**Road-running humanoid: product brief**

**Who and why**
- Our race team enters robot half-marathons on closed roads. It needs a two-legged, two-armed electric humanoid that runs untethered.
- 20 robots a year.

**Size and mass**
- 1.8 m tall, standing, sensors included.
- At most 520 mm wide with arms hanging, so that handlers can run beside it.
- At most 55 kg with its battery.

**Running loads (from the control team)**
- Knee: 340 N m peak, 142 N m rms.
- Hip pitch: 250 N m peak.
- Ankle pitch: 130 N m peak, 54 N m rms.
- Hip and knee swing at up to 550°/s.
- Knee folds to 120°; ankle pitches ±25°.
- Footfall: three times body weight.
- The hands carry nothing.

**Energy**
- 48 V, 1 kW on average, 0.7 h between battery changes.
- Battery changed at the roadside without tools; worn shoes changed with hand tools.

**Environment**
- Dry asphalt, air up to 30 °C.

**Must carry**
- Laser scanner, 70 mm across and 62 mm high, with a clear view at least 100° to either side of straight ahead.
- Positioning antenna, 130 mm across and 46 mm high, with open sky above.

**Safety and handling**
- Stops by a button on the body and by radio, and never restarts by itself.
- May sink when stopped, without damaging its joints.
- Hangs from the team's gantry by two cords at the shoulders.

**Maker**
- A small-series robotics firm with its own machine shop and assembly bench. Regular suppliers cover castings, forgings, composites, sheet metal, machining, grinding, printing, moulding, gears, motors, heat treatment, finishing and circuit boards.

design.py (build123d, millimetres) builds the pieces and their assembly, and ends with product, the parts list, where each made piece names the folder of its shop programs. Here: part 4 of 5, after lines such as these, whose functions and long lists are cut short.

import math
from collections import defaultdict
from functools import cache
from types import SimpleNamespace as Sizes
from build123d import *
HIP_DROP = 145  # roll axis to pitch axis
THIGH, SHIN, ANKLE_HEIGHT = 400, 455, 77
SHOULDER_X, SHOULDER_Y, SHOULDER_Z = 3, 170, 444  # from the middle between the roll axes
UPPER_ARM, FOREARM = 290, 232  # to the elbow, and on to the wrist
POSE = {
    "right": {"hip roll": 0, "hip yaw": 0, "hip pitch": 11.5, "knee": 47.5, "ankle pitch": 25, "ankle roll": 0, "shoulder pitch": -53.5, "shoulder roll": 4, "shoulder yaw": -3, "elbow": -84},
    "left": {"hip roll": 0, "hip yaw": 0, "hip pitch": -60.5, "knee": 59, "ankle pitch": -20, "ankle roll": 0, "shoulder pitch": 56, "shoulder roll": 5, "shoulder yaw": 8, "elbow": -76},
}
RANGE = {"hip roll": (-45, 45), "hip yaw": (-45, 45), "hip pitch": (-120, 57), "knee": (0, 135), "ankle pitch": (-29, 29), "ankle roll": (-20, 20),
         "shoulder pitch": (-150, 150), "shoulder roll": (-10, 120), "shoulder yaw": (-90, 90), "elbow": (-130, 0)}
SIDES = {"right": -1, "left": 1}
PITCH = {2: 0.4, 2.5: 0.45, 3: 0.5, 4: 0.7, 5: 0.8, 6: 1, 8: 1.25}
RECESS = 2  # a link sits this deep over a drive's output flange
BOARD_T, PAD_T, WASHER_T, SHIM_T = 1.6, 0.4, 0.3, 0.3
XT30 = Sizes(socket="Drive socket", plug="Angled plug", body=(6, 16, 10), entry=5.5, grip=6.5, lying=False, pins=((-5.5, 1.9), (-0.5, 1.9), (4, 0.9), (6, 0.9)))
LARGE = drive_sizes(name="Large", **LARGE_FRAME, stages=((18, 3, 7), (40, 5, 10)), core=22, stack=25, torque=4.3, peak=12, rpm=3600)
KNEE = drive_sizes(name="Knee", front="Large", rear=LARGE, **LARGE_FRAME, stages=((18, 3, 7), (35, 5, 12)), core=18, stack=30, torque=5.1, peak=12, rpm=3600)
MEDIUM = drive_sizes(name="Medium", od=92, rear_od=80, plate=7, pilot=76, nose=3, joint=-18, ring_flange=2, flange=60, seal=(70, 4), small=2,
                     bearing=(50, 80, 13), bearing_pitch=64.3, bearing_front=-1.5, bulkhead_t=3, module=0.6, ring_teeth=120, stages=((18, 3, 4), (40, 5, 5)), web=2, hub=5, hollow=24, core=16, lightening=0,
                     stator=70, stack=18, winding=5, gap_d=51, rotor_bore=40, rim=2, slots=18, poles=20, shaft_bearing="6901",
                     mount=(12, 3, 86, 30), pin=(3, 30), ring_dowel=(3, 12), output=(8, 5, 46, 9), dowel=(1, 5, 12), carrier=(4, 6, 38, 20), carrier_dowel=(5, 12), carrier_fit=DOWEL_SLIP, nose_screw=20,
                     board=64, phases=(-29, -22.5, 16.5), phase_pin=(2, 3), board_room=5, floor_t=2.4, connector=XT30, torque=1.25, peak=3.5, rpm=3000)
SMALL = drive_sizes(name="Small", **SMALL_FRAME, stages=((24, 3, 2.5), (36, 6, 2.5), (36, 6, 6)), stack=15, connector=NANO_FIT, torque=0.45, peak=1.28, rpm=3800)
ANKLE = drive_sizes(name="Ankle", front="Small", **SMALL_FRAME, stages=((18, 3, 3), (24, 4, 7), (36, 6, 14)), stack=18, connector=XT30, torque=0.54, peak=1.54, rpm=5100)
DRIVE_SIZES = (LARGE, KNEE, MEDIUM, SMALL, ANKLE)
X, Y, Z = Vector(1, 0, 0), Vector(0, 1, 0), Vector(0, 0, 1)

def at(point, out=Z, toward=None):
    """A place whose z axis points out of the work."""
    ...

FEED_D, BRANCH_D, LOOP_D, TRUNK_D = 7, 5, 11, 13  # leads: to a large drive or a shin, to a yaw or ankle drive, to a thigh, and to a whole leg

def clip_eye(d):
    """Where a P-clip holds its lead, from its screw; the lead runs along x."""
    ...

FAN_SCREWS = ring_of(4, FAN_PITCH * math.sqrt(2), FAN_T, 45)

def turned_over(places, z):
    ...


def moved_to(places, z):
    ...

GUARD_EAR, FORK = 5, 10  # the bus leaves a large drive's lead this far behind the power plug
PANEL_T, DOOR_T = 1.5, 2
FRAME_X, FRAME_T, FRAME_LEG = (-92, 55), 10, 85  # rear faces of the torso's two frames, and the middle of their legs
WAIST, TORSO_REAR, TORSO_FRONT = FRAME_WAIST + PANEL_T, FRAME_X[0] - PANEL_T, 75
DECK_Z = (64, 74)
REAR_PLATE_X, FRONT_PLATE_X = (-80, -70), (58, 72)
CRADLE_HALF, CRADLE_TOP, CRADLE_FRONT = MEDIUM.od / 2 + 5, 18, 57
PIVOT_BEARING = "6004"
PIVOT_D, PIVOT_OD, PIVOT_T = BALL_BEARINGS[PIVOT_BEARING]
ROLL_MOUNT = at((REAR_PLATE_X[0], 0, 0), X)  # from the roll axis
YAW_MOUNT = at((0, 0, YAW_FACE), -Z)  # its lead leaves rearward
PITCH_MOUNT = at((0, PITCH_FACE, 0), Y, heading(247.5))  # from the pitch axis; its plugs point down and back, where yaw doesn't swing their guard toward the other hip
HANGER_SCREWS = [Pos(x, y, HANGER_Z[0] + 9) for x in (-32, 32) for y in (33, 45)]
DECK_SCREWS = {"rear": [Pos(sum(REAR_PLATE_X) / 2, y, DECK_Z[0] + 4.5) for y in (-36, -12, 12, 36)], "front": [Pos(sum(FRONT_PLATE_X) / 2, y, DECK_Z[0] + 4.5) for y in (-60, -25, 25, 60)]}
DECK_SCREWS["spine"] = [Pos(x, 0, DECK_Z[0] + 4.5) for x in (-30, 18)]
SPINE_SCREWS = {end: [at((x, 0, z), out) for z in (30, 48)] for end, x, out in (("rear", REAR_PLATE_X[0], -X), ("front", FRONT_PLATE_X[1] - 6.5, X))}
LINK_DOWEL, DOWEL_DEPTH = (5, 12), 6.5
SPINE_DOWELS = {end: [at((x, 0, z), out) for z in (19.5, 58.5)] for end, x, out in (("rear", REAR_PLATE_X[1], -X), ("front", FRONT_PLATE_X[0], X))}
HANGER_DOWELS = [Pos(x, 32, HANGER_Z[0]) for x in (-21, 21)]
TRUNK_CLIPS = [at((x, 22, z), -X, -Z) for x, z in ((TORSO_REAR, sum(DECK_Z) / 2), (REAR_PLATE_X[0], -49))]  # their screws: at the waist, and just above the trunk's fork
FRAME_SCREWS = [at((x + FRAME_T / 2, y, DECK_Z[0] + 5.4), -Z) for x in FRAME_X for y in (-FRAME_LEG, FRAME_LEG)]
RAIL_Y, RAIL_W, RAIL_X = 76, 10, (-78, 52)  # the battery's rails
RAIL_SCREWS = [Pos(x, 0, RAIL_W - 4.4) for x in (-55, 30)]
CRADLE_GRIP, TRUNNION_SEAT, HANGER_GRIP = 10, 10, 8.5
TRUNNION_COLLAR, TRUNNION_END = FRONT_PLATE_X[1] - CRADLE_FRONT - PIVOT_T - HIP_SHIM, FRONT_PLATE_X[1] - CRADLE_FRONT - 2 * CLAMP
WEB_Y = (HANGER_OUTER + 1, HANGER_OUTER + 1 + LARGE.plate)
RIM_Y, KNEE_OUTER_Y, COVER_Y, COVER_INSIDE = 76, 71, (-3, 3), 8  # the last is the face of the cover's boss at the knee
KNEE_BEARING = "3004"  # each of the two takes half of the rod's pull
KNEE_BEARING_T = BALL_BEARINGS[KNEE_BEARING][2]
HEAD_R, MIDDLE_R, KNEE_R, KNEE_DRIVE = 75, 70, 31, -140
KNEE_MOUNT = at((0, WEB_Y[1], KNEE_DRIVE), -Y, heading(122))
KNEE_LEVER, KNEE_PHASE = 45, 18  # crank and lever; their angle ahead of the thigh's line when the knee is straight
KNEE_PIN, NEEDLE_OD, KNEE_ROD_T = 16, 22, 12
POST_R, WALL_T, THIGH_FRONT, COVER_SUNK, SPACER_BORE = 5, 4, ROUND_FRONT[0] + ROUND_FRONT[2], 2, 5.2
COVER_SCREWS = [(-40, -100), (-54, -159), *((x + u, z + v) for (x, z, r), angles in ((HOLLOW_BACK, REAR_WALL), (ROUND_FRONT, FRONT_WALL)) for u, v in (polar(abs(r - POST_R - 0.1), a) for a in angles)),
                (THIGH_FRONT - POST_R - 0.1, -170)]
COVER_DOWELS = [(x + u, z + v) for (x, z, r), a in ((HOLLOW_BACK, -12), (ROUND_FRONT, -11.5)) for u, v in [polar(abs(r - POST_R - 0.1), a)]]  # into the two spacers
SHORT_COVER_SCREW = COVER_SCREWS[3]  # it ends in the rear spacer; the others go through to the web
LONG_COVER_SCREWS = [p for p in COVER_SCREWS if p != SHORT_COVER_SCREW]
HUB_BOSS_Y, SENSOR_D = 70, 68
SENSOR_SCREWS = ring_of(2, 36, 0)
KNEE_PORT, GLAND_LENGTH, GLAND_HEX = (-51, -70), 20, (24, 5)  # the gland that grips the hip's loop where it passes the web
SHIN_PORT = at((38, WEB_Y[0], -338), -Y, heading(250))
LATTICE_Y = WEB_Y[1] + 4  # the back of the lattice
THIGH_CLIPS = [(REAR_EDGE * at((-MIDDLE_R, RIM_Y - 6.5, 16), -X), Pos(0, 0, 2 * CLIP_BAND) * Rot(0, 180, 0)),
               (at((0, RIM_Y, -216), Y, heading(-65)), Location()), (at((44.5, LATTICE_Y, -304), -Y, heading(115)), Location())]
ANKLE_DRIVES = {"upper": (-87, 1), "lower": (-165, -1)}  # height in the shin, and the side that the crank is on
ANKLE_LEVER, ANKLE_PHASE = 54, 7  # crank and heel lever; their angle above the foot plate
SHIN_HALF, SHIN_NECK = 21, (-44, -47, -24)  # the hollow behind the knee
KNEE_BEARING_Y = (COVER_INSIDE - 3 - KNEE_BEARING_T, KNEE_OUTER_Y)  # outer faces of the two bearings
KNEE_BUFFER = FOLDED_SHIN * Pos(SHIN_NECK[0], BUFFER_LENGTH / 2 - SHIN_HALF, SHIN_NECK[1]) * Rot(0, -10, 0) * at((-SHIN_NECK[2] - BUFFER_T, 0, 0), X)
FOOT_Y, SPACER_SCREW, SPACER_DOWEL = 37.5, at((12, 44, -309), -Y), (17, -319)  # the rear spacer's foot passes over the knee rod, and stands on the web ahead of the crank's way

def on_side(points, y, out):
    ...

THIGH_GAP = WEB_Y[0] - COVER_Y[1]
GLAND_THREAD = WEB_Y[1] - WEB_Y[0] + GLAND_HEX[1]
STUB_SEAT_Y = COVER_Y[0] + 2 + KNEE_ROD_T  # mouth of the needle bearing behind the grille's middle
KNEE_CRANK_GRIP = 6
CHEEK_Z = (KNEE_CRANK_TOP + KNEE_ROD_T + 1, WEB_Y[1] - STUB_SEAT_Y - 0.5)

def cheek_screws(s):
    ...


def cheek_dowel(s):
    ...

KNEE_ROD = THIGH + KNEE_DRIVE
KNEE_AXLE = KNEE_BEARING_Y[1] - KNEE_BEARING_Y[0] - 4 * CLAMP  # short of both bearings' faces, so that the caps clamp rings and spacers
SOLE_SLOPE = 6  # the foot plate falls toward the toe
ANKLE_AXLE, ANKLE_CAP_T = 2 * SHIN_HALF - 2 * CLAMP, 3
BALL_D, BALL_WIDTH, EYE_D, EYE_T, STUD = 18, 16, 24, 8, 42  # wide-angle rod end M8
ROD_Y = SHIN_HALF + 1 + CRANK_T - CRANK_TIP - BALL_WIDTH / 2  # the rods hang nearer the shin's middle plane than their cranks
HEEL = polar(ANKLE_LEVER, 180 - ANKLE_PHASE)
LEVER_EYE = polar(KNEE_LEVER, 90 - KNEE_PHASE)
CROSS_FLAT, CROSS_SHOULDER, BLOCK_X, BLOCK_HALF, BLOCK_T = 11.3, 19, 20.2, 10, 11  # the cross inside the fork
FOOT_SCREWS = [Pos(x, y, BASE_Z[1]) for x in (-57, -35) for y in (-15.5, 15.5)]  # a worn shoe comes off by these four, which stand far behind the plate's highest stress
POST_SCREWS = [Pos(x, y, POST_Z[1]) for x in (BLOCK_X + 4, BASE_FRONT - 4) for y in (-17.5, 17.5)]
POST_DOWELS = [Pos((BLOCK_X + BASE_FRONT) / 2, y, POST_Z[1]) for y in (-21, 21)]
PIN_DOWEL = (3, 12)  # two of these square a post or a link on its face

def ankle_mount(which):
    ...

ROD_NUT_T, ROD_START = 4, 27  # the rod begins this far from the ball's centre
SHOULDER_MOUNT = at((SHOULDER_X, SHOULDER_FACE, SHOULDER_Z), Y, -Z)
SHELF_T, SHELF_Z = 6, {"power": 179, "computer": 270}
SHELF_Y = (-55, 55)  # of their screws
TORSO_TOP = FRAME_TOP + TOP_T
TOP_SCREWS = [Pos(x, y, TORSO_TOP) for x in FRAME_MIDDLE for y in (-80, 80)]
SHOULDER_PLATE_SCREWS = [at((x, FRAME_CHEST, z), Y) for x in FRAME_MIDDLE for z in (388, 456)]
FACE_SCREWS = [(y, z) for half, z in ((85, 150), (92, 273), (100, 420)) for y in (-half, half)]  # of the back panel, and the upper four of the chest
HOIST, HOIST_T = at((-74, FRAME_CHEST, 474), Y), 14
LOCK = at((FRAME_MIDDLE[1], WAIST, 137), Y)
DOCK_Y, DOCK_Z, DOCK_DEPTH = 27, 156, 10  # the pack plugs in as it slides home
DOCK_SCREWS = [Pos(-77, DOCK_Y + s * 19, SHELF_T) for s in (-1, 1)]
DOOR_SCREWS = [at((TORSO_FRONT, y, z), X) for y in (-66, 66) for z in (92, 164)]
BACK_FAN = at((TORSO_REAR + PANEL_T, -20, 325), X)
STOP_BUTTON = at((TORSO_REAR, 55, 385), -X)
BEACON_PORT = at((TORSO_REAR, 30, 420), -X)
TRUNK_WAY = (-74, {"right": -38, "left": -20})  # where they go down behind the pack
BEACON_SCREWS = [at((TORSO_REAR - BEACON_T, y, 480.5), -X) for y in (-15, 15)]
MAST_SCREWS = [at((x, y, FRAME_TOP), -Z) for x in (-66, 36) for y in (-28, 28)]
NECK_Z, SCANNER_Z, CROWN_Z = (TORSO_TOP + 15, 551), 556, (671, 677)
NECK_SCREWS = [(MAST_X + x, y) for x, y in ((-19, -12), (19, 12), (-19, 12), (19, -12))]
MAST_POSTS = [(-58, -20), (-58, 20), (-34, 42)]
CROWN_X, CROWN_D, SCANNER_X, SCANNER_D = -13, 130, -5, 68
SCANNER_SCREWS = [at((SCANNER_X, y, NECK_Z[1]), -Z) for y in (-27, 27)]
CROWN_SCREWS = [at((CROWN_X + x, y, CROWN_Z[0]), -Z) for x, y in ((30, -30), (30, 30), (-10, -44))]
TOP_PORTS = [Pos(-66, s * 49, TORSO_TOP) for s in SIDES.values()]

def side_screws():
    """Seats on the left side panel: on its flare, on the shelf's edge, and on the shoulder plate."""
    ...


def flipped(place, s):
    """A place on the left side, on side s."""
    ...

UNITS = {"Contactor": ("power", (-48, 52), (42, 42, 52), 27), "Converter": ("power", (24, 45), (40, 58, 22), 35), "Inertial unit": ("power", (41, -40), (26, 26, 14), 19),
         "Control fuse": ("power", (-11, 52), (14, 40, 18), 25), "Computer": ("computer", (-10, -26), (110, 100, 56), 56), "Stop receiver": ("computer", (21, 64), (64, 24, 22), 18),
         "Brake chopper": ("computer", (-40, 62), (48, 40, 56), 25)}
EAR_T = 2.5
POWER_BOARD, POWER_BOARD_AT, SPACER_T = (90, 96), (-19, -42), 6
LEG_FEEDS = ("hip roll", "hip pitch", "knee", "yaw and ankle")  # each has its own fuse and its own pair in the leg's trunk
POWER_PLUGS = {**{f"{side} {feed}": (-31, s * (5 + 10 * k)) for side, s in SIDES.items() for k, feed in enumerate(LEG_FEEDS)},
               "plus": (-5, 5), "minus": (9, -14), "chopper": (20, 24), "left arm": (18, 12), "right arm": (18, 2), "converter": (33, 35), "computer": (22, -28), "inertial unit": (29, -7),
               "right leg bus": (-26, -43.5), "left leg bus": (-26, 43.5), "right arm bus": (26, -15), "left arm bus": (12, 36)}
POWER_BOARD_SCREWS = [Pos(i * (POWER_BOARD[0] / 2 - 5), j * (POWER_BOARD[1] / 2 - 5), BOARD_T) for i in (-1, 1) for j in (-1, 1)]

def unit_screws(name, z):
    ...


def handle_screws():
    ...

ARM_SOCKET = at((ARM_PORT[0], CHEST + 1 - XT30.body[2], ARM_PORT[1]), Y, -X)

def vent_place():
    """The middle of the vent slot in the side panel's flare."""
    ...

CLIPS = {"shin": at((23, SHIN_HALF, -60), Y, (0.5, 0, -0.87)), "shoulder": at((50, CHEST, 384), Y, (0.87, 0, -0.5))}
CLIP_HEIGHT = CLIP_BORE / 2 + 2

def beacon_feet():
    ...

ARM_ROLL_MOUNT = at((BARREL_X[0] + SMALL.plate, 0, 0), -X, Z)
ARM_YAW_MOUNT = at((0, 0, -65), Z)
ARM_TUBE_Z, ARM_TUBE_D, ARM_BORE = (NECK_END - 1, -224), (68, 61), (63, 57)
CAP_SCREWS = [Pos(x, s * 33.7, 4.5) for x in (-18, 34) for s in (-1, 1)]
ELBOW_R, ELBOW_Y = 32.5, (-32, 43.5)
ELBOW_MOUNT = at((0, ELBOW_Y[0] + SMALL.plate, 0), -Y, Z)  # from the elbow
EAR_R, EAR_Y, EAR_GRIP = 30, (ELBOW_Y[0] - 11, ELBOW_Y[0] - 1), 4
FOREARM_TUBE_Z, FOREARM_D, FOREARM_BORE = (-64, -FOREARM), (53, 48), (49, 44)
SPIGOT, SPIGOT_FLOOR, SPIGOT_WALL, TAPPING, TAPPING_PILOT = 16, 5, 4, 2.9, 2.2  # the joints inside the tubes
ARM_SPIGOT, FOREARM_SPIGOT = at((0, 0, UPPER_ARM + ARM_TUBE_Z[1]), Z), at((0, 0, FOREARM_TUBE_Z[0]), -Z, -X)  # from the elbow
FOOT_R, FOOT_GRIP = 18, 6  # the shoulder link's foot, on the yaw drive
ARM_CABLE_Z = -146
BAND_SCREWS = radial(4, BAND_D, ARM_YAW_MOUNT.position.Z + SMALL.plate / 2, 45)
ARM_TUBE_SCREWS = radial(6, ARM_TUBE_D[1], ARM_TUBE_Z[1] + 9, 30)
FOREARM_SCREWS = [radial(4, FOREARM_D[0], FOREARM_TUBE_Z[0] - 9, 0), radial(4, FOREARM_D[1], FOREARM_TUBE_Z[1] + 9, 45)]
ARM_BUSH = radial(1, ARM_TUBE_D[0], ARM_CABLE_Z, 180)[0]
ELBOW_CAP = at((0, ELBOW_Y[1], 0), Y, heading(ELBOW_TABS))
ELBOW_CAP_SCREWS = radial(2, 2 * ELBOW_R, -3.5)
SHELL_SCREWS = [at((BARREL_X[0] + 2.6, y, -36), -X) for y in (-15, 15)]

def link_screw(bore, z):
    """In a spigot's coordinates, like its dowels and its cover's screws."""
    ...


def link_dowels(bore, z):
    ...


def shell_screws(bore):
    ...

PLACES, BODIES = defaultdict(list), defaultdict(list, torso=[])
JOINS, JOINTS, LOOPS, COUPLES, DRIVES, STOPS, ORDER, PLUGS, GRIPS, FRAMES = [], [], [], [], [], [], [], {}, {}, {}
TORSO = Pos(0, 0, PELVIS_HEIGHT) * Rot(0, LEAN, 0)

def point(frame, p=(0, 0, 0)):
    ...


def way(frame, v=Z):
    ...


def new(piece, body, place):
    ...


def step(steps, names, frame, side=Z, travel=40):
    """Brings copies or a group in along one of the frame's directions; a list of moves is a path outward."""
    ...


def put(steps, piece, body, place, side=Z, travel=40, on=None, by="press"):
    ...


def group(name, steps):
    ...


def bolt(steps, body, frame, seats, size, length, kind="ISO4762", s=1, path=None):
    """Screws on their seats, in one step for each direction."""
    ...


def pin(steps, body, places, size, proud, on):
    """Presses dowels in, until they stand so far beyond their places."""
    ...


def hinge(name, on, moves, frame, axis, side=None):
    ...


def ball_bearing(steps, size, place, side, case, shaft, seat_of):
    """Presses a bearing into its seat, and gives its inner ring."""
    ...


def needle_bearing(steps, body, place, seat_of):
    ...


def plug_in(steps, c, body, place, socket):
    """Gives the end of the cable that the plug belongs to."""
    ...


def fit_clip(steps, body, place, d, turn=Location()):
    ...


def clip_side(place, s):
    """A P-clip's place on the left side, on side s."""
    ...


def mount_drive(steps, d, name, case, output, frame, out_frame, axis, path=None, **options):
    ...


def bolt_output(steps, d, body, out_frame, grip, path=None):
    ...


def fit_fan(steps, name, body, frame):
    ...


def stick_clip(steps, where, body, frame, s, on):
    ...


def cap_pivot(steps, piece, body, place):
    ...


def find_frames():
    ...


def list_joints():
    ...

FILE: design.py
def build_foot(side):
    f, foot, cross, steps = FRAMES[side], f"{side} foot", f"{side} cross", []
    bracket = put(steps, "Foot bracket", foot, f.foot)
    put(steps, "Heel shaft", foot, f.foot * at((HEEL[0], BALL_WIDTH / 2 - ROD_Y, HEEL[1]), Y), Z, 80, bracket)
    put(steps, "Ankle bush", foot, f.foot * at((-BLOCK_X, 0, 0), X), Z, 60, bracket)
    aside = []
    spider = put(aside, "Ankle cross", cross, f.cross * at((0, 0, 0), X))
    for s in (-1, 1):
        put(aside, "Ankle bush", cross, f.cross * at((0, s * CROSS_FLAT, 0), s * Y), Z, 30, spider)
    step(steps, group(cross, aside), f.foot, X, 70)
    aside = []
    post = put(aside, "Foot post", foot, f.foot)
    put(aside, "Ankle bush", foot, f.foot * at((BLOCK_X, 0, 0), -X), Z, 30, post)
    step(steps, group(f"{side} foot post", aside), f.foot, X)
    pin(steps, foot, [f.foot * p for p in POST_DOWELS], PIN_DOWEL, 0, bracket)
    bolt(steps, foot, f.foot, POST_SCREWS, 4, 12, path=[Z * 60])
    aside = []
    plate = put(aside, "Foot plate", foot, f.foot)
    sole = put(aside, "Sole", foot, f.foot, -Z, 80, plate, "glue")
    put(aside, "Tread", foot, f.foot, -Z, 80, sole, "glue")
    step(steps, group(f"{side} shoe", aside), f.foot, -Z, 80)
    bolt(steps, foot, f.foot, FOOT_SCREWS, 4, 12, "ISO7380", path=[Z * 60])
    return group(foot, steps)


def build_shin(side):
    f, s, shin, steps = FRAMES[side], SIDES[side], f"{side} shin", []
    bone = put(steps, f"{side.capitalize()} shin", shin, f.shin)
    stick_clip(steps, "shin", shin, f.shin, s, bone)
    cranks = {}
    for (which, (z, out)), axis_name in zip(ANKLE_DRIVES.items(), ("ankle pitch", "ankle roll")):
        crank, out = f"{side} {which} crank", out * s
        mount = f.shin * flipped(ankle_mount(which), s)
        cranks[which] = arm = f.shin * Pos(0, 0, z) * Rot(0, POSE[side]["ankle pitch"] + SOLE_SLOPE, 0) * at((0, out * (SHIN_HALF - ANKLE.plate), 0), out * Y, (HEEL[0], 0, HEEL[1]))
        hinge(crank, shin, crank, arm, Z)
        drive = mount_drive(steps, ANKLE, f"{side} {axis_name}", shin, crank, mount, arm * Rot(0, 0, 180), 1, follows=crank, guard=True)
        gain = 2 if axis_name == "ankle pitch" else 2 * ROD_Y / ANKLE_LEVER  # both drives work on either axis
        drive.update(rated=int(drive["rated"] * gain), peak=int(drive["peak"] * gain), **{"with": f"{side} ankle {'roll' if gain == 2 else 'pitch'}"})
        put(steps, "Ankle crank", crank, arm)
        bolt_output(steps, ANKLE, crank, arm * Rot(0, 0, 180), 4)
    step(steps, build_foot(side), f.shin, -Z, 120)
    put(steps, "Ankle axle", shin, f.shin * at((0, -ANKLE_AXLE / 2, -SHIN), Y), Z, 60, bone)
    for out in (-1, 1):
        put(steps, "Ankle cap", shin, place := f.shin * at((0, out * SHIN_HALF, -SHIN), out * Y))
        bolt(steps, shin, place, [Pos(0, 0, ANKLE_CAP_T)], 4, 10, "ISO7380")
    for which, (z, out) in reversed(ANKLE_DRIVES.items()):
        rod, crank, out, length, aside = f"{side} {which} rod", f"{side} {which} crank", out * s, SHIN + z, []
        top = Location(point(cranks[which], (ANKLE_LEVER, 0, ROD_Y - SHIN_HALF + ANKLE.plate)), f.shin.orientation)
        low = top * Pos(0, 0, -length) * Rot(0, 180, 0)
        step(aside, [new("Rod end", rod, top), new("Rod end ball", crank, top * at((0, 0, 0), Y))], top)
        put(aside, "Jam nut", rod, top * Pos(0, 0, -ROD_START), -Z)
        put(aside, "Long ankle rod" if which == "upper" else "Short ankle rod", rod, top * Pos(0, 0, ROD_START - length), -Z)
        end = []
        step(end, [new("Rod end", rod, low), new("Rod end ball", f"{side} foot", low * at((0, 0, 0), Y))], low)
        put(end, "Jam nut", rod, low * Pos(0, 0, -ROD_START), -Z)
        step(aside, group(f"{rod} end", end), low)
        step(steps, group(rod, aside), top, [-X * 24, out * Y * 80])
        for body, place, head in ((crank, top, -out), (f"{side} foot", low, out)):
            bolt(steps, body, place, [at((0, head * BALL_WIDTH / 2, 0), head * Y)], 8, 25, "ISO7380")
        JOINTS.append({"name": rod, "type": "ball", "on": crank, "moves": rod, "at": point(top), "axis": way(top, Y)})
        LOOPS.append({"between": [rod, f"{side} foot"], "type": "ball", "at": point(low), "axis": way(low, Y)})

    rod, aside = f"{side} knee rod", []
    eye = Location(point(f.shin, (LEVER_EYE[0], 0, LEVER_EYE[1])), f.thigh.orientation) * at((0, 0, 0), Y, Z)
    link = put(aside, "Knee rod", rod, eye)
    for x in (0, KNEE_ROD):
        needle_bearing(aside, rod, eye * Pos(x, 0, 0), link)
    step(steps, group(rod, aside), eye, X, 60)
    pin(steps, shin, [eye], (KNEE_PIN, 40), 20, bone)
    hinge(rod, shin, rod, eye, Z)
    LOOPS.append({"between": [rod, f"{side} knee crank"], "at": point(eye, (KNEE_ROD, 0, 0)), "axis": way(eye)})
    axle_name = put(steps, "Knee axle", shin, f.shin * at((0, -KNEE_AXLE / 2, 0), Y), Z, 100, bone)
    for out in (-1, 1):
        put(steps, "Knee spacer", shin, f.shin * at((0, out * SHIN_HALF, 0), out * Y))
    return group(shin, steps), bone, axle_name


def build_leg(side):
    f, s, thigh, crank, steps = FRAMES[side], SIDES[side], f"{side} thigh", f"{side} knee crank", []
    bone = put(steps, f"{side.capitalize()} thigh", thigh, f.thigh)
    for piece, y, out in (("Cable gland", WEB_Y[0], -Y), ("Gland nut", WEB_Y[1], Y)):
        put(steps, piece, thigh, f.thigh * flipped(*on_side([KNEE_PORT], y, out), s))
    put(steps, "Oval bush", thigh, f.thigh * flipped(SHIN_PORT, s) * Pos(0, 0, WEB_Y[0] - LATTICE_Y - 1), -Z, 30, bone)
    for screw, turn in THIGH_CLIPS:
        fit_clip(steps, thigh, f.thigh * clip_side(screw, s), FEED_D, turn)
    arm = f.thigh * Pos(0, s * WEB_Y[1], KNEE_DRIVE) * Rot(0, KNEE_PHASE + POSE[side]["knee"], 0) * at((0, 0, 0), -s * Y, Z)
    hinge(crank, thigh, crank, arm, Z)
    mount_drive(steps, KNEE, f"{side} knee", thigh, crank, f.thigh * flipped(KNEE_MOUNT, s), arm * Rot(0, 0, 180), 1, follows=crank, guard=True)
    aside = []
    lever = put(aside, "Knee crank", crank, arm)
    pin(aside, crank, [arm * Pos(KNEE_LEVER, 0, LARGE.out)], (KNEE_PIN, 40), 41, lever)
    pin(aside, crank, [arm * cheek_dowel(s)], LINK_DOWEL, LINK_DOWEL[1] / 2, lever)
    step(steps, group(crank, aside), arm, Z, 60)
    bolt_output(steps, LARGE, crank, arm * Rot(0, 0, 180), KNEE_CRANK_GRIP)
    outer, inner = (f.thigh * at((0, s * y, -THIGH), out * s * Y) for y, out in zip(KNEE_BEARING_Y[::-1], (1, -1)))
    rings = [ball_bearing(steps, KNEE_BEARING, outer * Pos(0, 0, -KNEE_BEARING_T), Z, thigh, f"{side} shin", bone)]
    shin, neck, axle_name = build_shin(side)
    step(steps, shin, f.thigh, -s * Y, 200)
    aside = []
    cheek = put(aside, f"{side.capitalize()} crank cheek", crank, arm)
    pin(aside, crank, [arm * Pos(0, 0, CHEEK_Z[0])], (KNEE_PIN, 24), 24, cheek)
    step(steps, group(f"{side} cheek", aside), arm, Z, 60)
    bolt(steps, crank, arm, cheek_screws(s), 6, 30)

    middle = f.thigh * Pos(0, s * (WEB_Y[0] - THIGH_GAP / 2), 0)
    for end, piece, place, dowels in (("rear", f"{side.capitalize()} rear thigh spacer", f.thigh, (COVER_DOWELS[0], SPACER_DOWEL)), ("front", "Front thigh spacer", middle, COVER_DOWELS[1:] * 2)):
        aside = []
        spacer = put(aside, piece, thigh, place)
        for dowel, y, out in zip(dowels, (COVER_Y[1], WEB_Y[0]), (-Y, Y)):
            pin(aside, thigh, [f.thigh * p for p in on_side([dowel], s * y, s * out)], LINK_DOWEL, LINK_DOWEL[1] - DOWEL_DEPTH, spacer)
        if end == "rear":
            buffer = put(aside, "Knee buffer", thigh, f.thigh * flipped(KNEE_BUFFER, s), Z, 20, spacer, "glue")
            STOPS.append({"joint": f"{side} knee", "at": RANGE["knee"][1] - POSE[side]["knee"], "between": [neck, buffer]})
        step(steps, group(f"{side} {end} spacer", aside), f.thigh, -s * Y, 70)
    bolt(steps, thigh, f.thigh, [SPACER_SCREW], 4, 16, s=s, path=[Z * 60])
    step(steps, [new("Thigh post", thigh, f.thigh * p) for p in on_side(COVER_SCREWS[:2], s * WEB_Y[0], -s * Y)], f.thigh, -s * Y, 70)
    aside = []
    cover = put(aside, f"{side.capitalize()} thigh cover", thigh, f.thigh)
    rings.append(ball_bearing(aside, KNEE_BEARING, inner * Pos(0, 0, -KNEE_BEARING_T), Z, thigh, f"{side} shin", cover))
    needle_bearing(aside, thigh, f.thigh * at((0, s * (STUB_SEAT_Y - KNEE_ROD_T / 2), KNEE_DRIVE), s * Y), cover)
    step(steps, group(f"{side} thigh cover", aside), f.thigh, -s * Y, 60)
    JOINS.extend([ring, axle_name, "press"] for ring in rings)
    for screws, length in ((LONG_COVER_SCREWS, 60), ([SHORT_COVER_SCREW], 12)):
        bolt(steps, thigh, f.thigh, on_side(screws, COVER_Y[0] + COVER_SUNK, -Y), 4, length, s=s)
    for place in (outer, inner):
        cap_pivot(steps, "Knee cap", f"{side} shin", place)
    return group(f"{side} leg", steps)


def build_link(side, name, body, frame, shell, spigot, spigot_place, bore):
    """A link at the elbow, with its spigot and its shell. Link and spigot serve both sides, turned half round."""
    s, steps = SIDES[side], []
    turn = frame * Rot(0, 0, 90 - 90 * s)
    place = turn * spigot_place
    link = put(steps, name, body, turn)
    pin(steps, body, [place * p for p in link_dowels(bore, 0)], PIN_DOWEL, SPIGOT_FLOOR, link)
    put(steps, spigot, body, place)
    bolt(steps, body, place, [link_screw(bore, SPIGOT_FLOOR)], 5, 12)
    put(steps, f"{side.capitalize()} {shell}", body, frame, s * Y, 90)
    bolt(steps, body, place, shell_screws(bore), TAPPING, 13, "TAPPING")
    return steps


def build_arm(side):
    f, s, steps = FRAMES[side], SIDES[side], []
    barrel, arm, forearm, hand = f"{side} barrel", f"{side} upper arm", f"{side} forearm", side.capitalize()
    put(steps, "Arm plate", arm, f.arm * ARM_YAW_MOUNT)
    mount_drive(steps, SMALL, f"{side} shoulder yaw", arm, barrel, f.arm * ARM_YAW_MOUNT, f.barrel * ARM_YAW_MOUNT, -s)
    sleeve = put(steps, "Upper arm tube", arm, f.arm, -Z, 100)
    put(steps, "Arm band", arm, f.arm, -Z, 190)
    put(steps, "Cable bush", arm, f.arm * ARM_BUSH, Z, 20, sleeve)
    bolt(steps, arm, f.arm, BAND_SCREWS, 3, 10, "ISO10642")
    put(steps, "Shoulder link", barrel, f.barrel)
    bolt_output(steps, SMALL, barrel, f.barrel * ARM_YAW_MOUNT, FOOT_GRIP, [Z * 110])
    put(steps, f"{hand} shoulder housing", barrel, f.barrel, X, 90)
    bolt(steps, barrel, f.barrel, SHELL_SCREWS, TAPPING, 9.5, "TAPPING")
    mount_drive(steps, SMALL, f"{side} shoulder roll", barrel, f"{side} shoulder", f.barrel * ARM_ROLL_MOUNT, f.shoulder * flipped(ARM_ROLL_MOUNT * Rot(0, 0, 90), s), s)
    put(steps, "Shoulder cap", barrel, f.barrel, X, 90)
    bolt(steps, barrel, f.barrel, CAP_SCREWS, 2.2, 9.5, "TAPPING", path=[Z * 50])
    step(steps, group(f"{side} elbow yoke", build_link(side, "Elbow link", arm, f.elbow, "elbow yoke", "Arm spigot", ARM_SPIGOT, ARM_BORE[1])), f.elbow, -Z)
    bolt(steps, arm, f.arm, ARM_TUBE_SCREWS, 3, 6, "ISO7380")
    aside = build_link(side, "Forearm link", forearm, f.forearm, "elbow housing", "Forearm spigot", FOREARM_SPIGOT, FOREARM_BORE[0])
    mount_drive(aside, SMALL, f"{side} elbow", forearm, arm, f.forearm * flipped(ELBOW_MOUNT, s), f.elbow * flipped(ELBOW_MOUNT, s), s)
    put(aside, "Elbow cap", forearm, cap := f.forearm * flipped(ELBOW_CAP, s))
    bolt(aside, forearm, cap, ELBOW_CAP_SCREWS, 2.2, 9.5, "TAPPING")
    put(aside, "Forearm tube", forearm, f.forearm, -Z)
    bolt(aside, forearm, f.forearm, FOREARM_SCREWS[0], 3, 6, "ISO7380")
    put(aside, f"{hand} hand", forearm, f.forearm * Pos(0, 0, -FOREARM), -Z)
    bolt(aside, forearm, f.forearm, FOREARM_SCREWS[1], TAPPING, 9.5, "TAPPING")
    step(steps, group(forearm, aside), f.elbow, s * Y, 90)
    bolt_output(steps, SMALL, arm, f.elbow * flipped(ELBOW_MOUNT, s), EAR_GRIP)
    return group(f"{side} arm", steps)


def build_mast():
    steps = []
    put(steps, "Scanner plate", "torso", TORSO)
    put(steps, "Mast neck", "torso", TORSO, -Z)
    bolt(steps, "torso", TORSO, [Pos(x, y, SCANNER_Z) for x, y in NECK_SCREWS], 4, 12, "ISO10642")
    place = TORSO * Pos(SCANNER_X, 0, SCANNER_Z)
    step(steps, [new("Scanner", "torso", place), new("Scanner window", "torso", place)], place)
    bolt(steps, "torso", TORSO, SCANNER_SCREWS, 4, 10, "ISO7380")
    step(steps, [new("Mast post", "torso", TORSO * Pos(x, y, SCANNER_Z)) for x, y in MAST_POSTS], TORSO, Z, 80)
    bolt(steps, "torso", TORSO, [at((x, y, NECK_Z[1]), -Z) for x, y in MAST_POSTS], 4, 12, "ISO7380")
    put(steps, "Crown plate", "torso", TORSO)
    bolt(steps, "torso", TORSO, [Pos(x, y, CROWN_Z[1]) for x, y in MAST_POSTS], 4, 12, "ISO10642")
    place = TORSO * Pos(CROWN_X, 0, CROWN_Z[1])
    step(steps, [new(piece, "torso", place) for piece in ("Antenna", "Antenna light", "Antenna dome")], place)
    bolt(steps, "torso", TORSO, CROWN_SCREWS, 4, 12, "ISO7380")
    put(steps, "Mast foot", "torso", TORSO, -Z)
    bolt(steps, "torso", TORSO, [at((x, y, TORSO_TOP + 8), -Z) for x, y in NECK_SCREWS], 4, 16)
    deck = put(steps, "Top deck", "torso", TORSO, -Z)
    for port in TOP_PORTS:
        put(steps, "Grommet", "torso", TORSO * port, Z, 20, deck, "snap")
    bolt(steps, "torso", TORSO, MAST_SCREWS, 4, 16)
    return group("mast", steps)

def build_pelvis(steps):
    put(steps, "Pelvis rear plate", "torso", TORSO)
    trunnions = {}
    for s in SIDES.values():
        fit_clip(steps, "torso", TORSO * clip_side(TRUNK_CLIPS[1], s), TRUNK_D)
    for side, s in SIDES.items():
        f, cradle, hip, aside = FRAMES[side], f"{side} cradle", f"{side} hip", []
        mount_drive(steps, LARGE, f"{side} hip roll", "torso", cradle, f.roll * ROLL_MOUNT, f.cradle * ROLL_MOUNT, s, guard=True)
        tub = put(aside, "Hip cradle", cradle, f.cradle)
        trunnions[side] = put(aside, "Hip trunnion", cradle, f.cradle * at((CRADLE_FRONT, 0, 0), X), Z, 40, tub)
        step(steps, group(cradle, aside), f.cradle, X)
        bolt_output(steps, LARGE, cradle, f.cradle * ROLL_MOUNT, CRADLE_GRIP, [Z * 30, X * 90])
        mount_drive(steps, MEDIUM, f"{side} hip yaw", cradle, hip, f.cradle * YAW_MOUNT, f.hanger * Pos(0, 0, HIP_DROP) * YAW_MOUNT, -s, guard=True)
        put(steps, "Hip shim", cradle, f.cradle * at((CRADLE_FRONT + TRUNNION_COLLAR, 0, 0), X))
    aside = []
    spine = put(aside, "Pelvis spine", "torso", TORSO)
    for row in SPINE_DOWELS.values():
        pin(aside, "torso", [TORSO * p for p in row], LINK_DOWEL, LINK_DOWEL[1] - DOWEL_DEPTH, spine)
    step(steps, group("spine", aside), TORSO, X, 150)
    bolt(steps, "torso", TORSO, SPINE_SCREWS["rear"], 6, 20)
    aside = []
    plate = put(aside, "Pelvis front plate", "torso", TORSO)
    for side in SIDES:
        ring = ball_bearing(aside, PIVOT_BEARING, FRAMES[side].roll * at((FRONT_PLATE_X[1] - PIVOT_T, 0, 0), X), Z, "torso", f"{side} cradle", plate)
        JOINS.append([ring, trunnions[side], "press"])
    step(steps, group("pelvis front", aside), TORSO, X)
    bolt(steps, "torso", TORSO, SPINE_SCREWS["front"], 6, 20)
    for side in SIDES:
        cap_pivot(steps, "Hip cap", f"{side} cradle", FRAMES[side].cradle * at((FRONT_PLATE_X[1], 0, 0), X))
    aside = []
    put(aside, "Pelvis deck", "torso", TORSO)
    for s in SIDES.values():
        put(aside, "Battery rail", "torso", rail := TORSO * Pos(0, s * (RAIL_Y + RAIL_W / 2), DECK_Z[1]))
        bolt(aside, "torso", rail, RAIL_SCREWS, 4, 12)
        fit_clip(aside, "torso", TORSO * clip_side(TRUNK_CLIPS[0], s), TRUNK_D)
    for place in (Pos(FRAME_X[0], 0, 0) * Rot(0, 0, 180), Pos(FRAME_X[1] + FRAME_T, 0, 0)):
        put(aside, "Torso frame", "torso", TORSO * place)
    bolt(aside, "torso", TORSO, FRAME_SCREWS, 5, 16)
    step(steps, group("cage", aside), TORSO, Z, 90)
    bolt(steps, "torso", TORSO, [p for row in DECK_SCREWS.values() for p in row], 5, 12)


def build_legs(steps):
    for side, s in SIDES.items():
        f, hip, aside = FRAMES[side], f"{side} hip", []
        ring = put(aside, "Pitch ring", hip, f.hanger)
        pin(aside, hip, [f.hanger * p for p in HANGER_DOWELS], LINK_DOWEL, LINK_DOWEL[1] - DOWEL_DEPTH, ring)
        put(aside, "Hip hanger", hip, f.hanger)
        bolt(aside, hip, f.hanger, HANGER_SCREWS, 6, 20, path=[Z * 50])
        step(steps, group(hip, aside), f.hip, -Z)
        bolt_output(steps, MEDIUM, hip, f.hanger * Pos(0, 0, HIP_DROP) * YAW_MOUNT, HANGER_GRIP, [Z * 170])
    for side, s in SIDES.items():
        f, thigh = FRAMES[side], f"{side} thigh"
        mount = flipped(PITCH_MOUNT, s)
        mount_drive(steps, LARGE, f"{side} hip pitch", f"{side} hip", thigh, f.hip * mount, f.thigh * mount, s, [-Z * 18, X * 200], housing_piece="Leg housing", guard=True)
    for side, s in SIDES.items():
        f, thigh = FRAMES[side], f"{side} thigh"
        step(steps, build_leg(side), f.thigh, s * Y, 250)
        bolt_output(steps, LARGE, thigh, f.thigh * flipped(PITCH_MOUNT, s), WEB_Y[1] - WEB_Y[0] - RECESS)
        put(steps, "Thigh sensor board", thigh, place := f.thigh * at((0, s * HUB_BOSS_Y, 0), s * Y))
        bolt(steps, thigh, place, moved_to(SENSOR_SCREWS, BOARD_T), 2, 5)


def build_torso(steps):
    for which, z in SHELF_Z.items():
        aside, place = [], TORSO * Pos(0, 0, z)
        put(aside, f"{which.capitalize()} shelf", "torso", place)
        for name in (name for name, unit in UNITS.items() if unit[0] == which):
            put(aside, name, "torso", place * Pos(0, 0, SHELF_T))
            bolt(aside, "torso", place, unit_screws(name, SHELF_T + EAR_T), 3, 8, path=[Z * 80])
        if which == "power":
            put(aside, "Battery dock", "torso", TORSO, -Z)
            bolt(aside, "torso", place, DOCK_SCREWS, 3, 12, path=[Z * 80])
            board = place * Pos(*POWER_BOARD_AT, SHELF_T + SPACER_T)
            step(aside, [new("Board spacer", "torso", board * p) for p in moved_to(POWER_BOARD_SCREWS, -SPACER_T)], board)
            put(aside, "Power board", "torso", board)
            bolt(aside, "torso", board, POWER_BOARD_SCREWS, 3, 12)
        step(steps, group(f"{which} shelf", aside), TORSO, Y, 260)
        bolt(steps, "torso", TORSO, [at((x, y, z + SHELF_T / 2), out) for x, out in ((FRAME_X[0] + 3.4, -X), (FRAME_X[1] + FRAME_T - 3.4, X)) for y in SHELF_Y], 3, 12)
    for side, s in SIDES.items():
        f, aside = FRAMES[side], []
        f.output = f.shoulder * Pos(-SHOULDER_X, -s * SHOULDER_Y, -SHOULDER_Z) * flipped(SHOULDER_MOUNT * Rot(0, 0, 90), s)
        plate = put(aside, f"{side.capitalize()} shoulder plate", "torso", TORSO)
        f.socket = put(aside, "Shoulder socket", "torso", TORSO * flipped(ARM_SOCKET, s), Z, 20, plate, "glue")
        mount_drive(aside, SMALL, f"{side} shoulder pitch", "torso", f"{side} shoulder", TORSO * flipped(SHOULDER_MOUNT, s), f.output, s)
        step(steps, group(f"{side} shoulder plate", aside), TORSO, s * Y, 110)
        bolt(steps, "torso", TORSO, SHOULDER_PLATE_SCREWS, 4, 12, "ISO10642", s)
    step(steps, build_mast(), TORSO)
    bolt(steps, "torso", TORSO, TOP_SCREWS, 4, 12, "ISO10642")

    aside = []
    panel = put(aside, "Back panel", "torso", TORSO)
    fit_fan(aside, "torso fan", "torso", fan := TORSO * BACK_FAN)
    bolt(aside, "torso", fan, turned_over(FAN_SCREWS, -PANEL_T), 3, 16, "ISO7380")
    step(aside, [new("Fan nut", "torso", fan * p) for p in FAN_SCREWS], fan)
    put(aside, "Stop button", "torso", TORSO * STOP_BUTTON, Z, 60)
    put(aside, "Stop button nut", "torso", TORSO * STOP_BUTTON, -Z, 60)
    put(aside, "Grommet", "torso", TORSO * BEACON_PORT, Z, 20, panel, "snap")
    step(steps, group("back panel", aside), TORSO, [-X * 42, Z * 30, -X * 80])  # over the roll drives' plug guards
    bolt(steps, "torso", TORSO, [at((TORSO_REAR, y, z), -X) for y, z in FACE_SCREWS], 4, 10, "ISO7380")
    put(steps, "Beacon bracket", "torso", TORSO, -X)
    bolt(steps, "torso", TORSO, BEACON_SCREWS, 4, 12, "ISO7380")
    put(steps, "Beacon receiver", "torso", TORSO, Z, 70)
    bolt(steps, "torso", TORSO, beacon_feet(), 4, 10, "ISO7380")
    put(steps, "Chest", "torso", TORSO, X)
    bolt(steps, "torso", TORSO, [at((TORSO_FRONT, y, z), X) for y, z in FACE_SCREWS[2:]], 4, 16)
    flare, low, high = side_screws()
    for side, s in SIDES.items():
        panel = put(steps, f"{side.capitalize()} side panel", "torso", TORSO, s * Y)
        put(steps, "Timing tag", "torso", TORSO * flipped(vent_place() * Pos(5, -28, 0), s), on=panel, by="glue")
        stick_clip(steps, "shoulder", "torso", TORSO, s, panel)
        PLUGS[f"{side} arm"] = [plug_in(steps, XT30, "torso", TORSO * flipped(ARM_SOCKET, s), FRAMES[side].socket)]
        bolt(steps, "torso", TORSO, flare + high, 4, 8, "ISO7380", s)
        bolt(steps, "torso", TORSO, low, 3, 8, "ISO7380", s)
        put(steps, "Hoist boss", "torso", TORSO * flipped(HOIST, s))
        bolt(steps, "torso", TORSO, [HOIST * Pos(0, 0, HOIST_T)], 5, 20, "ISO7380", s)


def build_arms(steps):
    for side, s in SIDES.items():
        f, shoulder = FRAMES[side], f"{side} shoulder"
        put(steps, "Shoulder bracket", shoulder, f.shoulder * Rot(90 - 90 * s, 0, 0), Y)
        bolt_output(steps, SMALL, shoulder, f.output, 6)
        step(steps, build_arm(side), f.shoulder, [X * 8, s * Y * 150])
        bolt_output(steps, SMALL, shoulder, f.shoulder * flipped(ARM_ROLL_MOUNT * Rot(0, 0, 90), s), 4)


def build_battery(steps):
    aside = []
    put(aside, "Battery door", "torso", TORSO)
    put(aside, "Battery handle", "torso", TORSO, X)
    bolt(aside, "torso", TORSO, handle_screws(), 3, 8, "ISO10642")
    put(aside, "Battery", "torso", TORSO, -X)
    bolt(aside, "torso", TORSO, DOOR_SCREWS, 3, 8, "ISO7380")
    step(steps, group("battery", aside), TORSO, X, 200)
    for s in SIDES.values():
        put(steps, "Lock screw", "torso", TORSO * flipped(LOCK, s))


def build_robot():
    steps = []
    find_frames()
    list_joints()
    for stage in (build_pelvis, build_legs, build_torso, build_arms, build_battery):
        stage(steps)
    ORDER.extend(steps)
    lay_cables()


def copies(piece, shape):
    return [shape.moved(place) for place in PLACES[piece]]


# ================================================================ cables
CABLES = []


def carried(body, frame, s=1):
    """Gives the points of a cable that one body carries, from the left side's sizes."""
    return lambda x, y, z, along=None: (body, point(frame, (x, s * y, z)), along and way(frame, (along[0], s * along[1], along[2])))


def cable(d, *stops, finish="black rubber"):
    """Where a point gives no direction, the cable passes it on the bisector of its neighbours."""
    through = []
    for before, (body, here, along), after in zip((stops[0], *stops), stops, (*stops[1:], stops[-1])):
        legs = [(Vector(b) - Vector(a)).normalized() for a, b in ((before[1], here), (here, after[1])) if a != b]
        through.append([body, here, along or [round(c, 4) for c in sum(legs, Vector()).normalized()]])
    CABLES.append({"d": d, "finish": finish, "through": through})


def into(drive):
    return PLUGS[drive][0]


def feed(drive, *stops, **words):
    """To a large drive: the pair goes on to the power plug, and the bus to the small plug beside it."""
    power, bus = PLUGS[drive]
    fork, beside = ((body, [round(c - FORK * a, 4) for c, a in zip(end, along)], along) for body, end, along in (power, bus))
    cable(FEED_D, *stops, fork, power, **words)
    cable(2, fork, beside, bus)


BOARD_Z = SHELF_Z["power"] + SHELF_T + SPACER_T + BOARD_T
UP, DOWN = (0, 0, 1), (0, 0, -1)


def over_plug(name, height=0, along=UP):
    (x, y), (u, v) = POWER_BOARD_AT, POWER_PLUGS[name]
    return carried("torso", TORSO)(x + u, y + v, BOARD_Z + height, along)


def through_clip(where, carrier):
    return carrier(*point(CLIPS[where], (0, 0, CLIP_HEIGHT)), way(CLIPS[where], X))


def through_eye(place, d, carrier, along=X):
    return carrier(*point(place * clip_eye(d)), way(place, along))


def leg_cables(side):
    """One sleeve holds the leg's four fused pairs and its bus; each pair leaves it whole. Every lead that moves is gripped at both ends of its loop."""
    f, s = FRAMES[side], SIDES[side]
    inside, torso = carried("torso", TORSO), carried("torso", TORSO, s)
    cradle, hip, thigh, shin = (carried(f"{side} {body}", getattr(f, body), s) for body in ("cradle", "hip", "thigh", "shin"))
    roll, yaw, pitch, knee, upper, lower = (f"{side} {axis}" for axis in ("hip roll", "hip yaw", "hip pitch", "knee", "ankle pitch", "ankle roll"))
    x, y, behind = TRUNK_WAY[0], TRUNK_WAY[1][side], -100 + 5 * s
    root = inside(x, y, BOARD_Z + 8, DOWN)
    for d, name in [(FEED_D, name) for name in LEG_FEEDS] + [(3, "leg bus")]:
        cable(d, over_plug(f"{side} {name}"), over_plug(f"{side} {name}", 28), root)
    waist, seat = (through_eye(place, TRUNK_D, torso) for place in TRUNK_CLIPS)
    back, fork = torso(-101, 8, 90), through_eye(TRUNK_CLIPS[1] * Pos(12, 0, 0), TRUNK_D, torso)
    entry, port = (thigh(KNEE_PORT[0], WEB_Y[0] + out, KNEE_PORT[1], (0, 1, 0)) for out in (-GLAND_LENGTH, GLAND_THREAD))
    cable(15, root, inside(x - 1, y + 3, 160), inside(x - 13, (y + 28 * s) / 4 - 4, 122), back)
    cable(TRUNK_D, back, waist, torso(behind, 5, 14), seat, fork)
    feed(roll, back, torso(-118, 30, 104), torso(-140, 57, 112), GRIPS[roll], finish="dark red rubber")
    cable(BRANCH_D, fork, torso(-71, 7, -78, (1, 0, 0)), torso(-54, 6, -61, UP), torso(-63, 15, -10), cradle(-62, -46, 26), cradle(-48, -22, 44), cradle(-22, -3, 44), GRIPS[yaw], into(yaw))
    feed(pitch, fork, torso(-96, 7, -150), torso(-106, 10, -256, DOWN), hip(-79, -52, -140, (0.9, 0.44, 0)), GRIPS[pitch])  # slack for roll and yaw
    slack = [(-88, -26, -98), (-44, -24, -152), (14, -26, -158), (42, -14, -114)] if POSE[side]["hip pitch"] < 0 else [(-112, -40, -76), (-118, -38, -140, DOWN), (-83, -32, -175, (0.98, 0.18, 0)), (-48, -25, -140, UP), (-57, -16, -88)]
    cable(LOOP_D, fork, hip(-98, -46, 0), *(hip(*p) for p in slack), entry, port)
    feed(knee, port, thigh(-59, 122, -46, (0, 1, 0)), GRIPS[knee])
    cable(3, port, thigh(-40, 81, -62), thigh(-20, 80, -40), thigh(-5, 82, -10), thigh(0, HUB_BOSS_Y + BOARD_T, 0, (0, -1, 0)))
    edge, lattice, channel = (through_eye(screw * turn, FEED_D, thigh, along) for (screw, turn), along in zip(THIGH_CLIPS, (X, X, -X)))
    middle, split = (LATTICE_Y + RIM_Y) / 2, shin(17, 35, -47, (0.5, -0.62, -0.6))
    cable(FEED_D, port, thigh(-59, 88, -92, (-0.36, -0.1, -0.93)), edge, thigh(-64, 81, -164), thigh(-44, 81, -191), thigh(-24, 80.5, -204), lattice, thigh(-1, middle, -247, (0.24, -0.62, -0.75)), thigh(9, 61.5, -273, (0.5, 0, -0.87)), channel,
          thigh(39, 61, -324, DOWN), thigh(36, middle, -344, (-0.23, 0.72, -0.65)), thigh(26, 84, -366), thigh(0, 85, -THIGH), shin(6, 53, -30), split)
    cable(BRANCH_D, split, shin(33, 25, -52), shin(39, 0, -49), shin(29, -36, -42), shin(8, -64, -58), GRIPS[upper], into(upper))  # round the front, clear of the knee's buffer
    cable(BRANCH_D, split, through_clip("shin", shin), shin(30, 29, -88), shin(26, 44, -114), shin(6, 68, -138), GRIPS[lower], into(lower))


def arm_cables(side):
    """The arm plugs into the shoulder plate. A loop between the clip and the armpit takes its swing, and the lead at the elbow winds under the cap."""
    f, s = FRAMES[side], SIDES[side]
    inside, torso = carried("torso", TORSO), carried("torso", TORSO, s)
    barrel, arm, elbow, forearm = (carried(f"{side} {body}", frame, s) for body, frame in (("barrel", f.barrel), ("upper arm", f.arm), ("upper arm", f.elbow), ("forearm", f.forearm)))
    root, chest, armpit, fork = over_plug(f"{side} arm", 34), torso(-20, 26, 372), barrel(-4, -42, -42), arm(-14, 0, ARM_CABLE_Z - 2)
    cable(4, over_plug(f"{side} arm"), root)
    cable(3, over_plug(f"{side} arm bus"), root)
    cable(5, root, inside(-30, -8 + 4 * s, 250), inside(-68, 14 + 4 * s, 252), inside(-76, 26 + 4 * s, 273, UP), inside(-72, 24 + 4 * s, 330), chest)
    cable(5, chest, torso(8, 56, 382), torso(*ARM_SOCKET.position, (0, 1, 0)))
    body, end, along = into(f"{side} arm")
    loop = [barrel(x, -50, z) for x, z in ((-19, -118), (-1, -142), (17, -118), (12, -76))] if POSE[side]["shoulder pitch"] < 0 else [torso(x, 125, z) for x, z in ((54, 362), (22, 346), (-30, 354), (-50, 388))]
    cable(5, (body, end, [-c for c in along]), through_clip("shoulder", torso), *loop, armpit)
    cable(5, armpit, arm(-8, -42, -80), arm(-14, -37, -134), arm(-31, -28, -166), arm(-50, -8, -158), arm(-33, 0, ARM_CABLE_Z, (1, 0, 0)), fork)
    cable(4, chest, torso(-8, 22, 412), torso(0, 24, 456), torso(3, 38, 470), into(f"{side} shoulder pitch"))
    cable(4, armpit, barrel(0, -24, -42), barrel(16, -6, -38), barrel(33, 0, -33), barrel(38.5, 0, -18), into(f"{side} shoulder roll"))
    cable(4, fork, arm(-16, 6, -134), into(f"{side} shoulder yaw"))
    y = ELBOW_Y[1] - 2
    cable(4, fork, arm(0, 0, -180), elbow(0, 4, 66), elbow(0, 24, 50, (0, 1, 0)), elbow(0, y, ELBOW_R - 2, DOWN), *(forearm(x, y + up, z) for x, up, z in ((6, 0.5, 10), (-14, 0.5, 8), (-18, 0, -10), (-5, -1, -18))),
          into(f"{side} elbow"), finish="light grey rubber")


def torso_cables():
    at_ = carried("torso", TORSO)
    cable(10, at_(-75, DOCK_Y + 6, SHELF_Z["power"], UP), at_(-79, 40, 208), at_(-68.5, 47, 228, (1, 0.3, 0.3)), finish="red rubber")  # dock to contactor
    cable(10, at_(-75, DOCK_Y - 6, SHELF_Z["power"], UP), at_(-62, 12, 226), at_(-26, -30, 236), over_plug("minus", 0, DOWN))  # dock to power board
    cable(10, at_(-36, 36, 214), at_(-26, -4, 222), over_plug("plus", 0, DOWN), finish="red rubber")  # contactor to power board
    cable(7, at_(-30, 58, 276, DOWN), at_(-10, 24, 244), over_plug("chopper", 0, DOWN))  # brake chopper
    cable(3, at_(-27, 52, 196), at_(-18, 52, 196))  # contactor's battery side to the control fuse
    cable(4, at_(-4, 52, 196), at_(4, 52, 196))  # fuse to converter
    cable(3, at_(-11, 62, 203, UP), at_(0, 54, 246), at_(2, 60, 276, UP))  # fuse to the stop circuit
    cable(4, at_(14, 16, 200), at_(14, 4, 212), over_plug("converter", 0, DOWN))  # 12 V
    cable(3, at_(28, -44, 197), at_(18, -47, 208), over_plug("inertial unit", 0, DOWN))  # inertial unit
    cable(7, over_plug("computer"), over_plug("computer", SHELF_Z["computer"] + SHELF_T - BOARD_Z))  # computer: 12 V and four buses
    cable(3, at_(-58, 55, 385, (1, 0, 0)), at_(-20, 60, 366), at_(0, 64, 298, DOWN))  # stop button to receiver
    cable(3, at_(-6, 70, 276, DOWN), at_(-22, 66, 254), at_(-44, 56, 237, DOWN))  # receiver to the contactor's coil
    cable(3, at_(32, 52, 288, (0, -1, 0)), at_(32, 24, 288, (0, -1, 0)))  # receiver to computer: stop, and reset
    cable(2, at_(-86, -20, 300, DOWN), at_(-74, -22, 290), at_(-65, -24, 288))  # fan
    cable(4, at_(-135, 0, 462, (1, 0, 0)), at_(-118, 34, 450), at_(*BEACON_PORT.position, (1, 0, 0)), at_(-66, 16, 390), at_(-50, 4, 332, DOWN))
    right, left = (tuple(port.position) for port in TOP_PORTS)
    cable(8, at_(-39, 0, 604, (-1, 0, 0)), at_(-96, 0, 604), at_(-148, -14, 566), at_(-122, -38, 526), at_(*right, (0.15, 0, -1)), at_(-66, -30, 420), at_(-44, -12, 332, DOWN))  # scanner
    cable(5, at_(-78, 0, 700, (-1, 0, 0)), at_(-94, 0, 682), at_(-80, 2, 644), at_(-82, 10, 606), at_(-84, 34, 540), at_(*left, DOWN), at_(-62, 26, 420), at_(-36, -2, 332, DOWN))  # antenna


def lay_cables():
    torso_cables()
    for side in SIDES:
        leg_cables(side)
        arm_cables(side)


# One leg through a stride, from heel strike by toe-off (sixth row) to the swing; the arm of the same side swings against it.
GAIT_AXES = ("hip roll", "hip yaw", "hip pitch", "knee", "ankle pitch", "ankle roll", "shoulder pitch", "shoulder roll", "shoulder yaw", "elbow")
GAIT = [(0, 0, -60.5, 59, -20, 0, 56, 5, 8, -76), (-2, 2, -56, 73, -20, 2, 44, 10, 12, -80), (-3, 1, -44, 74, -29, 3, 18, 12, 8, -86), (-3, -1, -27, 82, -9, 3, -14, 11, -4, -92),
        (-2, -3, -9, 73, 18, 2, -42, 8, -10, -94), (0, 0, 11.5, 47.5, 25, 0, -53.5, 4, -3, -84), (2, 3, 12, 84, 24, -4, -42, 8, -12, -98), (4, 5, -14, 118, 10, -7, -14, 11, -8, -100),
        (4, 5, -48, 120, -4, -6, 18, 12, 0, -92), (2, 3, -72, 92, -15, -3, 46, 10, 6, -82)]


def running(strides, seconds):
    moves = []
    for k in range(1, strides * len(GAIT) + 1):
        rows = {"left": GAIT[k % len(GAIT)], "right": GAIT[(k + len(GAIT) // 2) % len(GAIT)]}
        moves.append({"move": {f"{side} {axis}": angle - POSE[side][axis] for side, row in rows.items() for axis, angle in zip(GAIT_AXES, row)}, "seconds": seconds / strides / len(GAIT), "steady": True})
    return moves

# ================================================================ pieces
ALLOY, PLAIN, SHEET = "aluminium 7075-T6", "aluminium 6061-T6", "aluminium 5052-H32"
WHITE, BLACK, BRIGHT = "#e6e6e2 paint", "black anodised", "aluminium"
MADE = {
    **{f"{d.name} {piece}": what for d in DRIVE_SIZES for piece, what in (
        ("housing", (PLAIN, BRIGHT if d.name in ("Large", "Medium") else BLACK)), ("bearing sleeve", (ALLOY, BRIGHT)), ("rotor bell", (ALLOY, BRIGHT)), ("encoder stem", ("brass C360", "brass")))},
    **{f"{d.rear.name} {piece}": what for d in DRIVE_SIZES for piece, what in (
        ("rear cover", (PLAIN, BLACK)), ("thermal pad", ("silicone", "light blue plastic")), ("driver board", ("FR4", "green plastic")))},
    **{f"{d.front} {piece}": what for d in DRIVE_SIZES for piece, what in (("nose", (ALLOY, BLACK)), ("output flange", (ALLOY, BRIGHT)))},
    **{f"{side} {piece}": what for side in ("Left", "Right") for piece, what in (
        ("thigh", (ALLOY, WHITE)), ("thigh cover", (ALLOY, WHITE)), ("crank cheek", (ALLOY, BRIGHT)), ("shin", (ALLOY, WHITE)), ("side panel", (SHEET, WHITE)), ("shoulder plate", (PLAIN, BLACK)),
        ("rear thigh spacer", (ALLOY, WHITE)), ("shoulder housing", ("PA12", WHITE)), ("elbow yoke", ("PA12", WHITE)), ("elbow housing", ("PA12", WHITE)), ("hand", ("PA12", "#1e1e20 plastic")))},
    **dict.fromkeys(("Pelvis deck", "Pelvis spine", "Pelvis rear plate", "Pelvis front plate", "Pitch ring", "Ankle crank", "Long ankle rod", "Short ankle rod", "Foot bracket", "Foot post", "Foot plate",
                     "Shoulder bracket"), (ALLOY, BLACK)),
    **dict.fromkeys(("Knee cap", "Ankle cap", "Battery handle", "Hoist boss", "Mast foot", "Mast neck", "Scanner plate", "Mast post", "Crown plate"), (PLAIN, BLACK)),
    **dict.fromkeys(("Hip cradle", "Knee crank", "Knee rod", "Knee spacer", "Arm plate", "Arm spigot", "Forearm spigot"), (ALLOY, BRIGHT)),
    **dict.fromkeys(("Hip hanger", "Shoulder link", "Elbow link", "Forearm link"), (ALLOY, WHITE)),
    **dict.fromkeys(("Hip cap", "Thigh post", "Torso frame", "Power shelf", "Computer shelf", "Battery rail"), (PLAIN, BRIGHT)),
    **dict.fromkeys(("Front thigh spacer", "Top deck", "Upper arm tube", "Forearm tube"), (PLAIN, WHITE)),
    **dict.fromkeys(("Hip trunnion", "Knee axle", "Ankle axle", "Ankle cross", "Heel shaft"), ("alloy steel 42CrMo4", "blackened steel")),
    **dict.fromkeys(("Back panel", "Battery door"), (SHEET, WHITE)),
    **dict.fromkeys(("Shoulder cap", "Elbow cap"), ("PA12", WHITE)),
    **dict.fromkeys(("Arm band", "Plug guard", "Medium plug strap", "Ankle plug strap"), ("PA12", "#1e1e20 plastic")),
    **dict.fromkeys(("Power board", "Thigh sensor board"), ("FR4", "green plastic")),
    "Leg housing": (PLAIN, BLACK), "Sole": ("foam", "white plastic"), "Tread": ("rubber", "black rubber"), "Chest": ("PETG", "#e6e6e2 plastic"), "Beacon bracket": (SHEET, BLACK),
}
SHARED_FOLDERS = {"Leg housing": "large_housing", "Knee cap": "pivot_cap", "Hip cap": "pivot_cap"}


def thread(m, place, depth, male=False):
    return {"male": male, "d": m, "pitch": PITCH.get(m, 1.5), "from": point(place), "to": point(place, (0, 0, -depth))}


def bought(name, material, finish, grams, *threads):
    return {"bought": name, "material": material, "finish": finish, "grams": grams, **({"threads": list(threads)} if threads else {})}
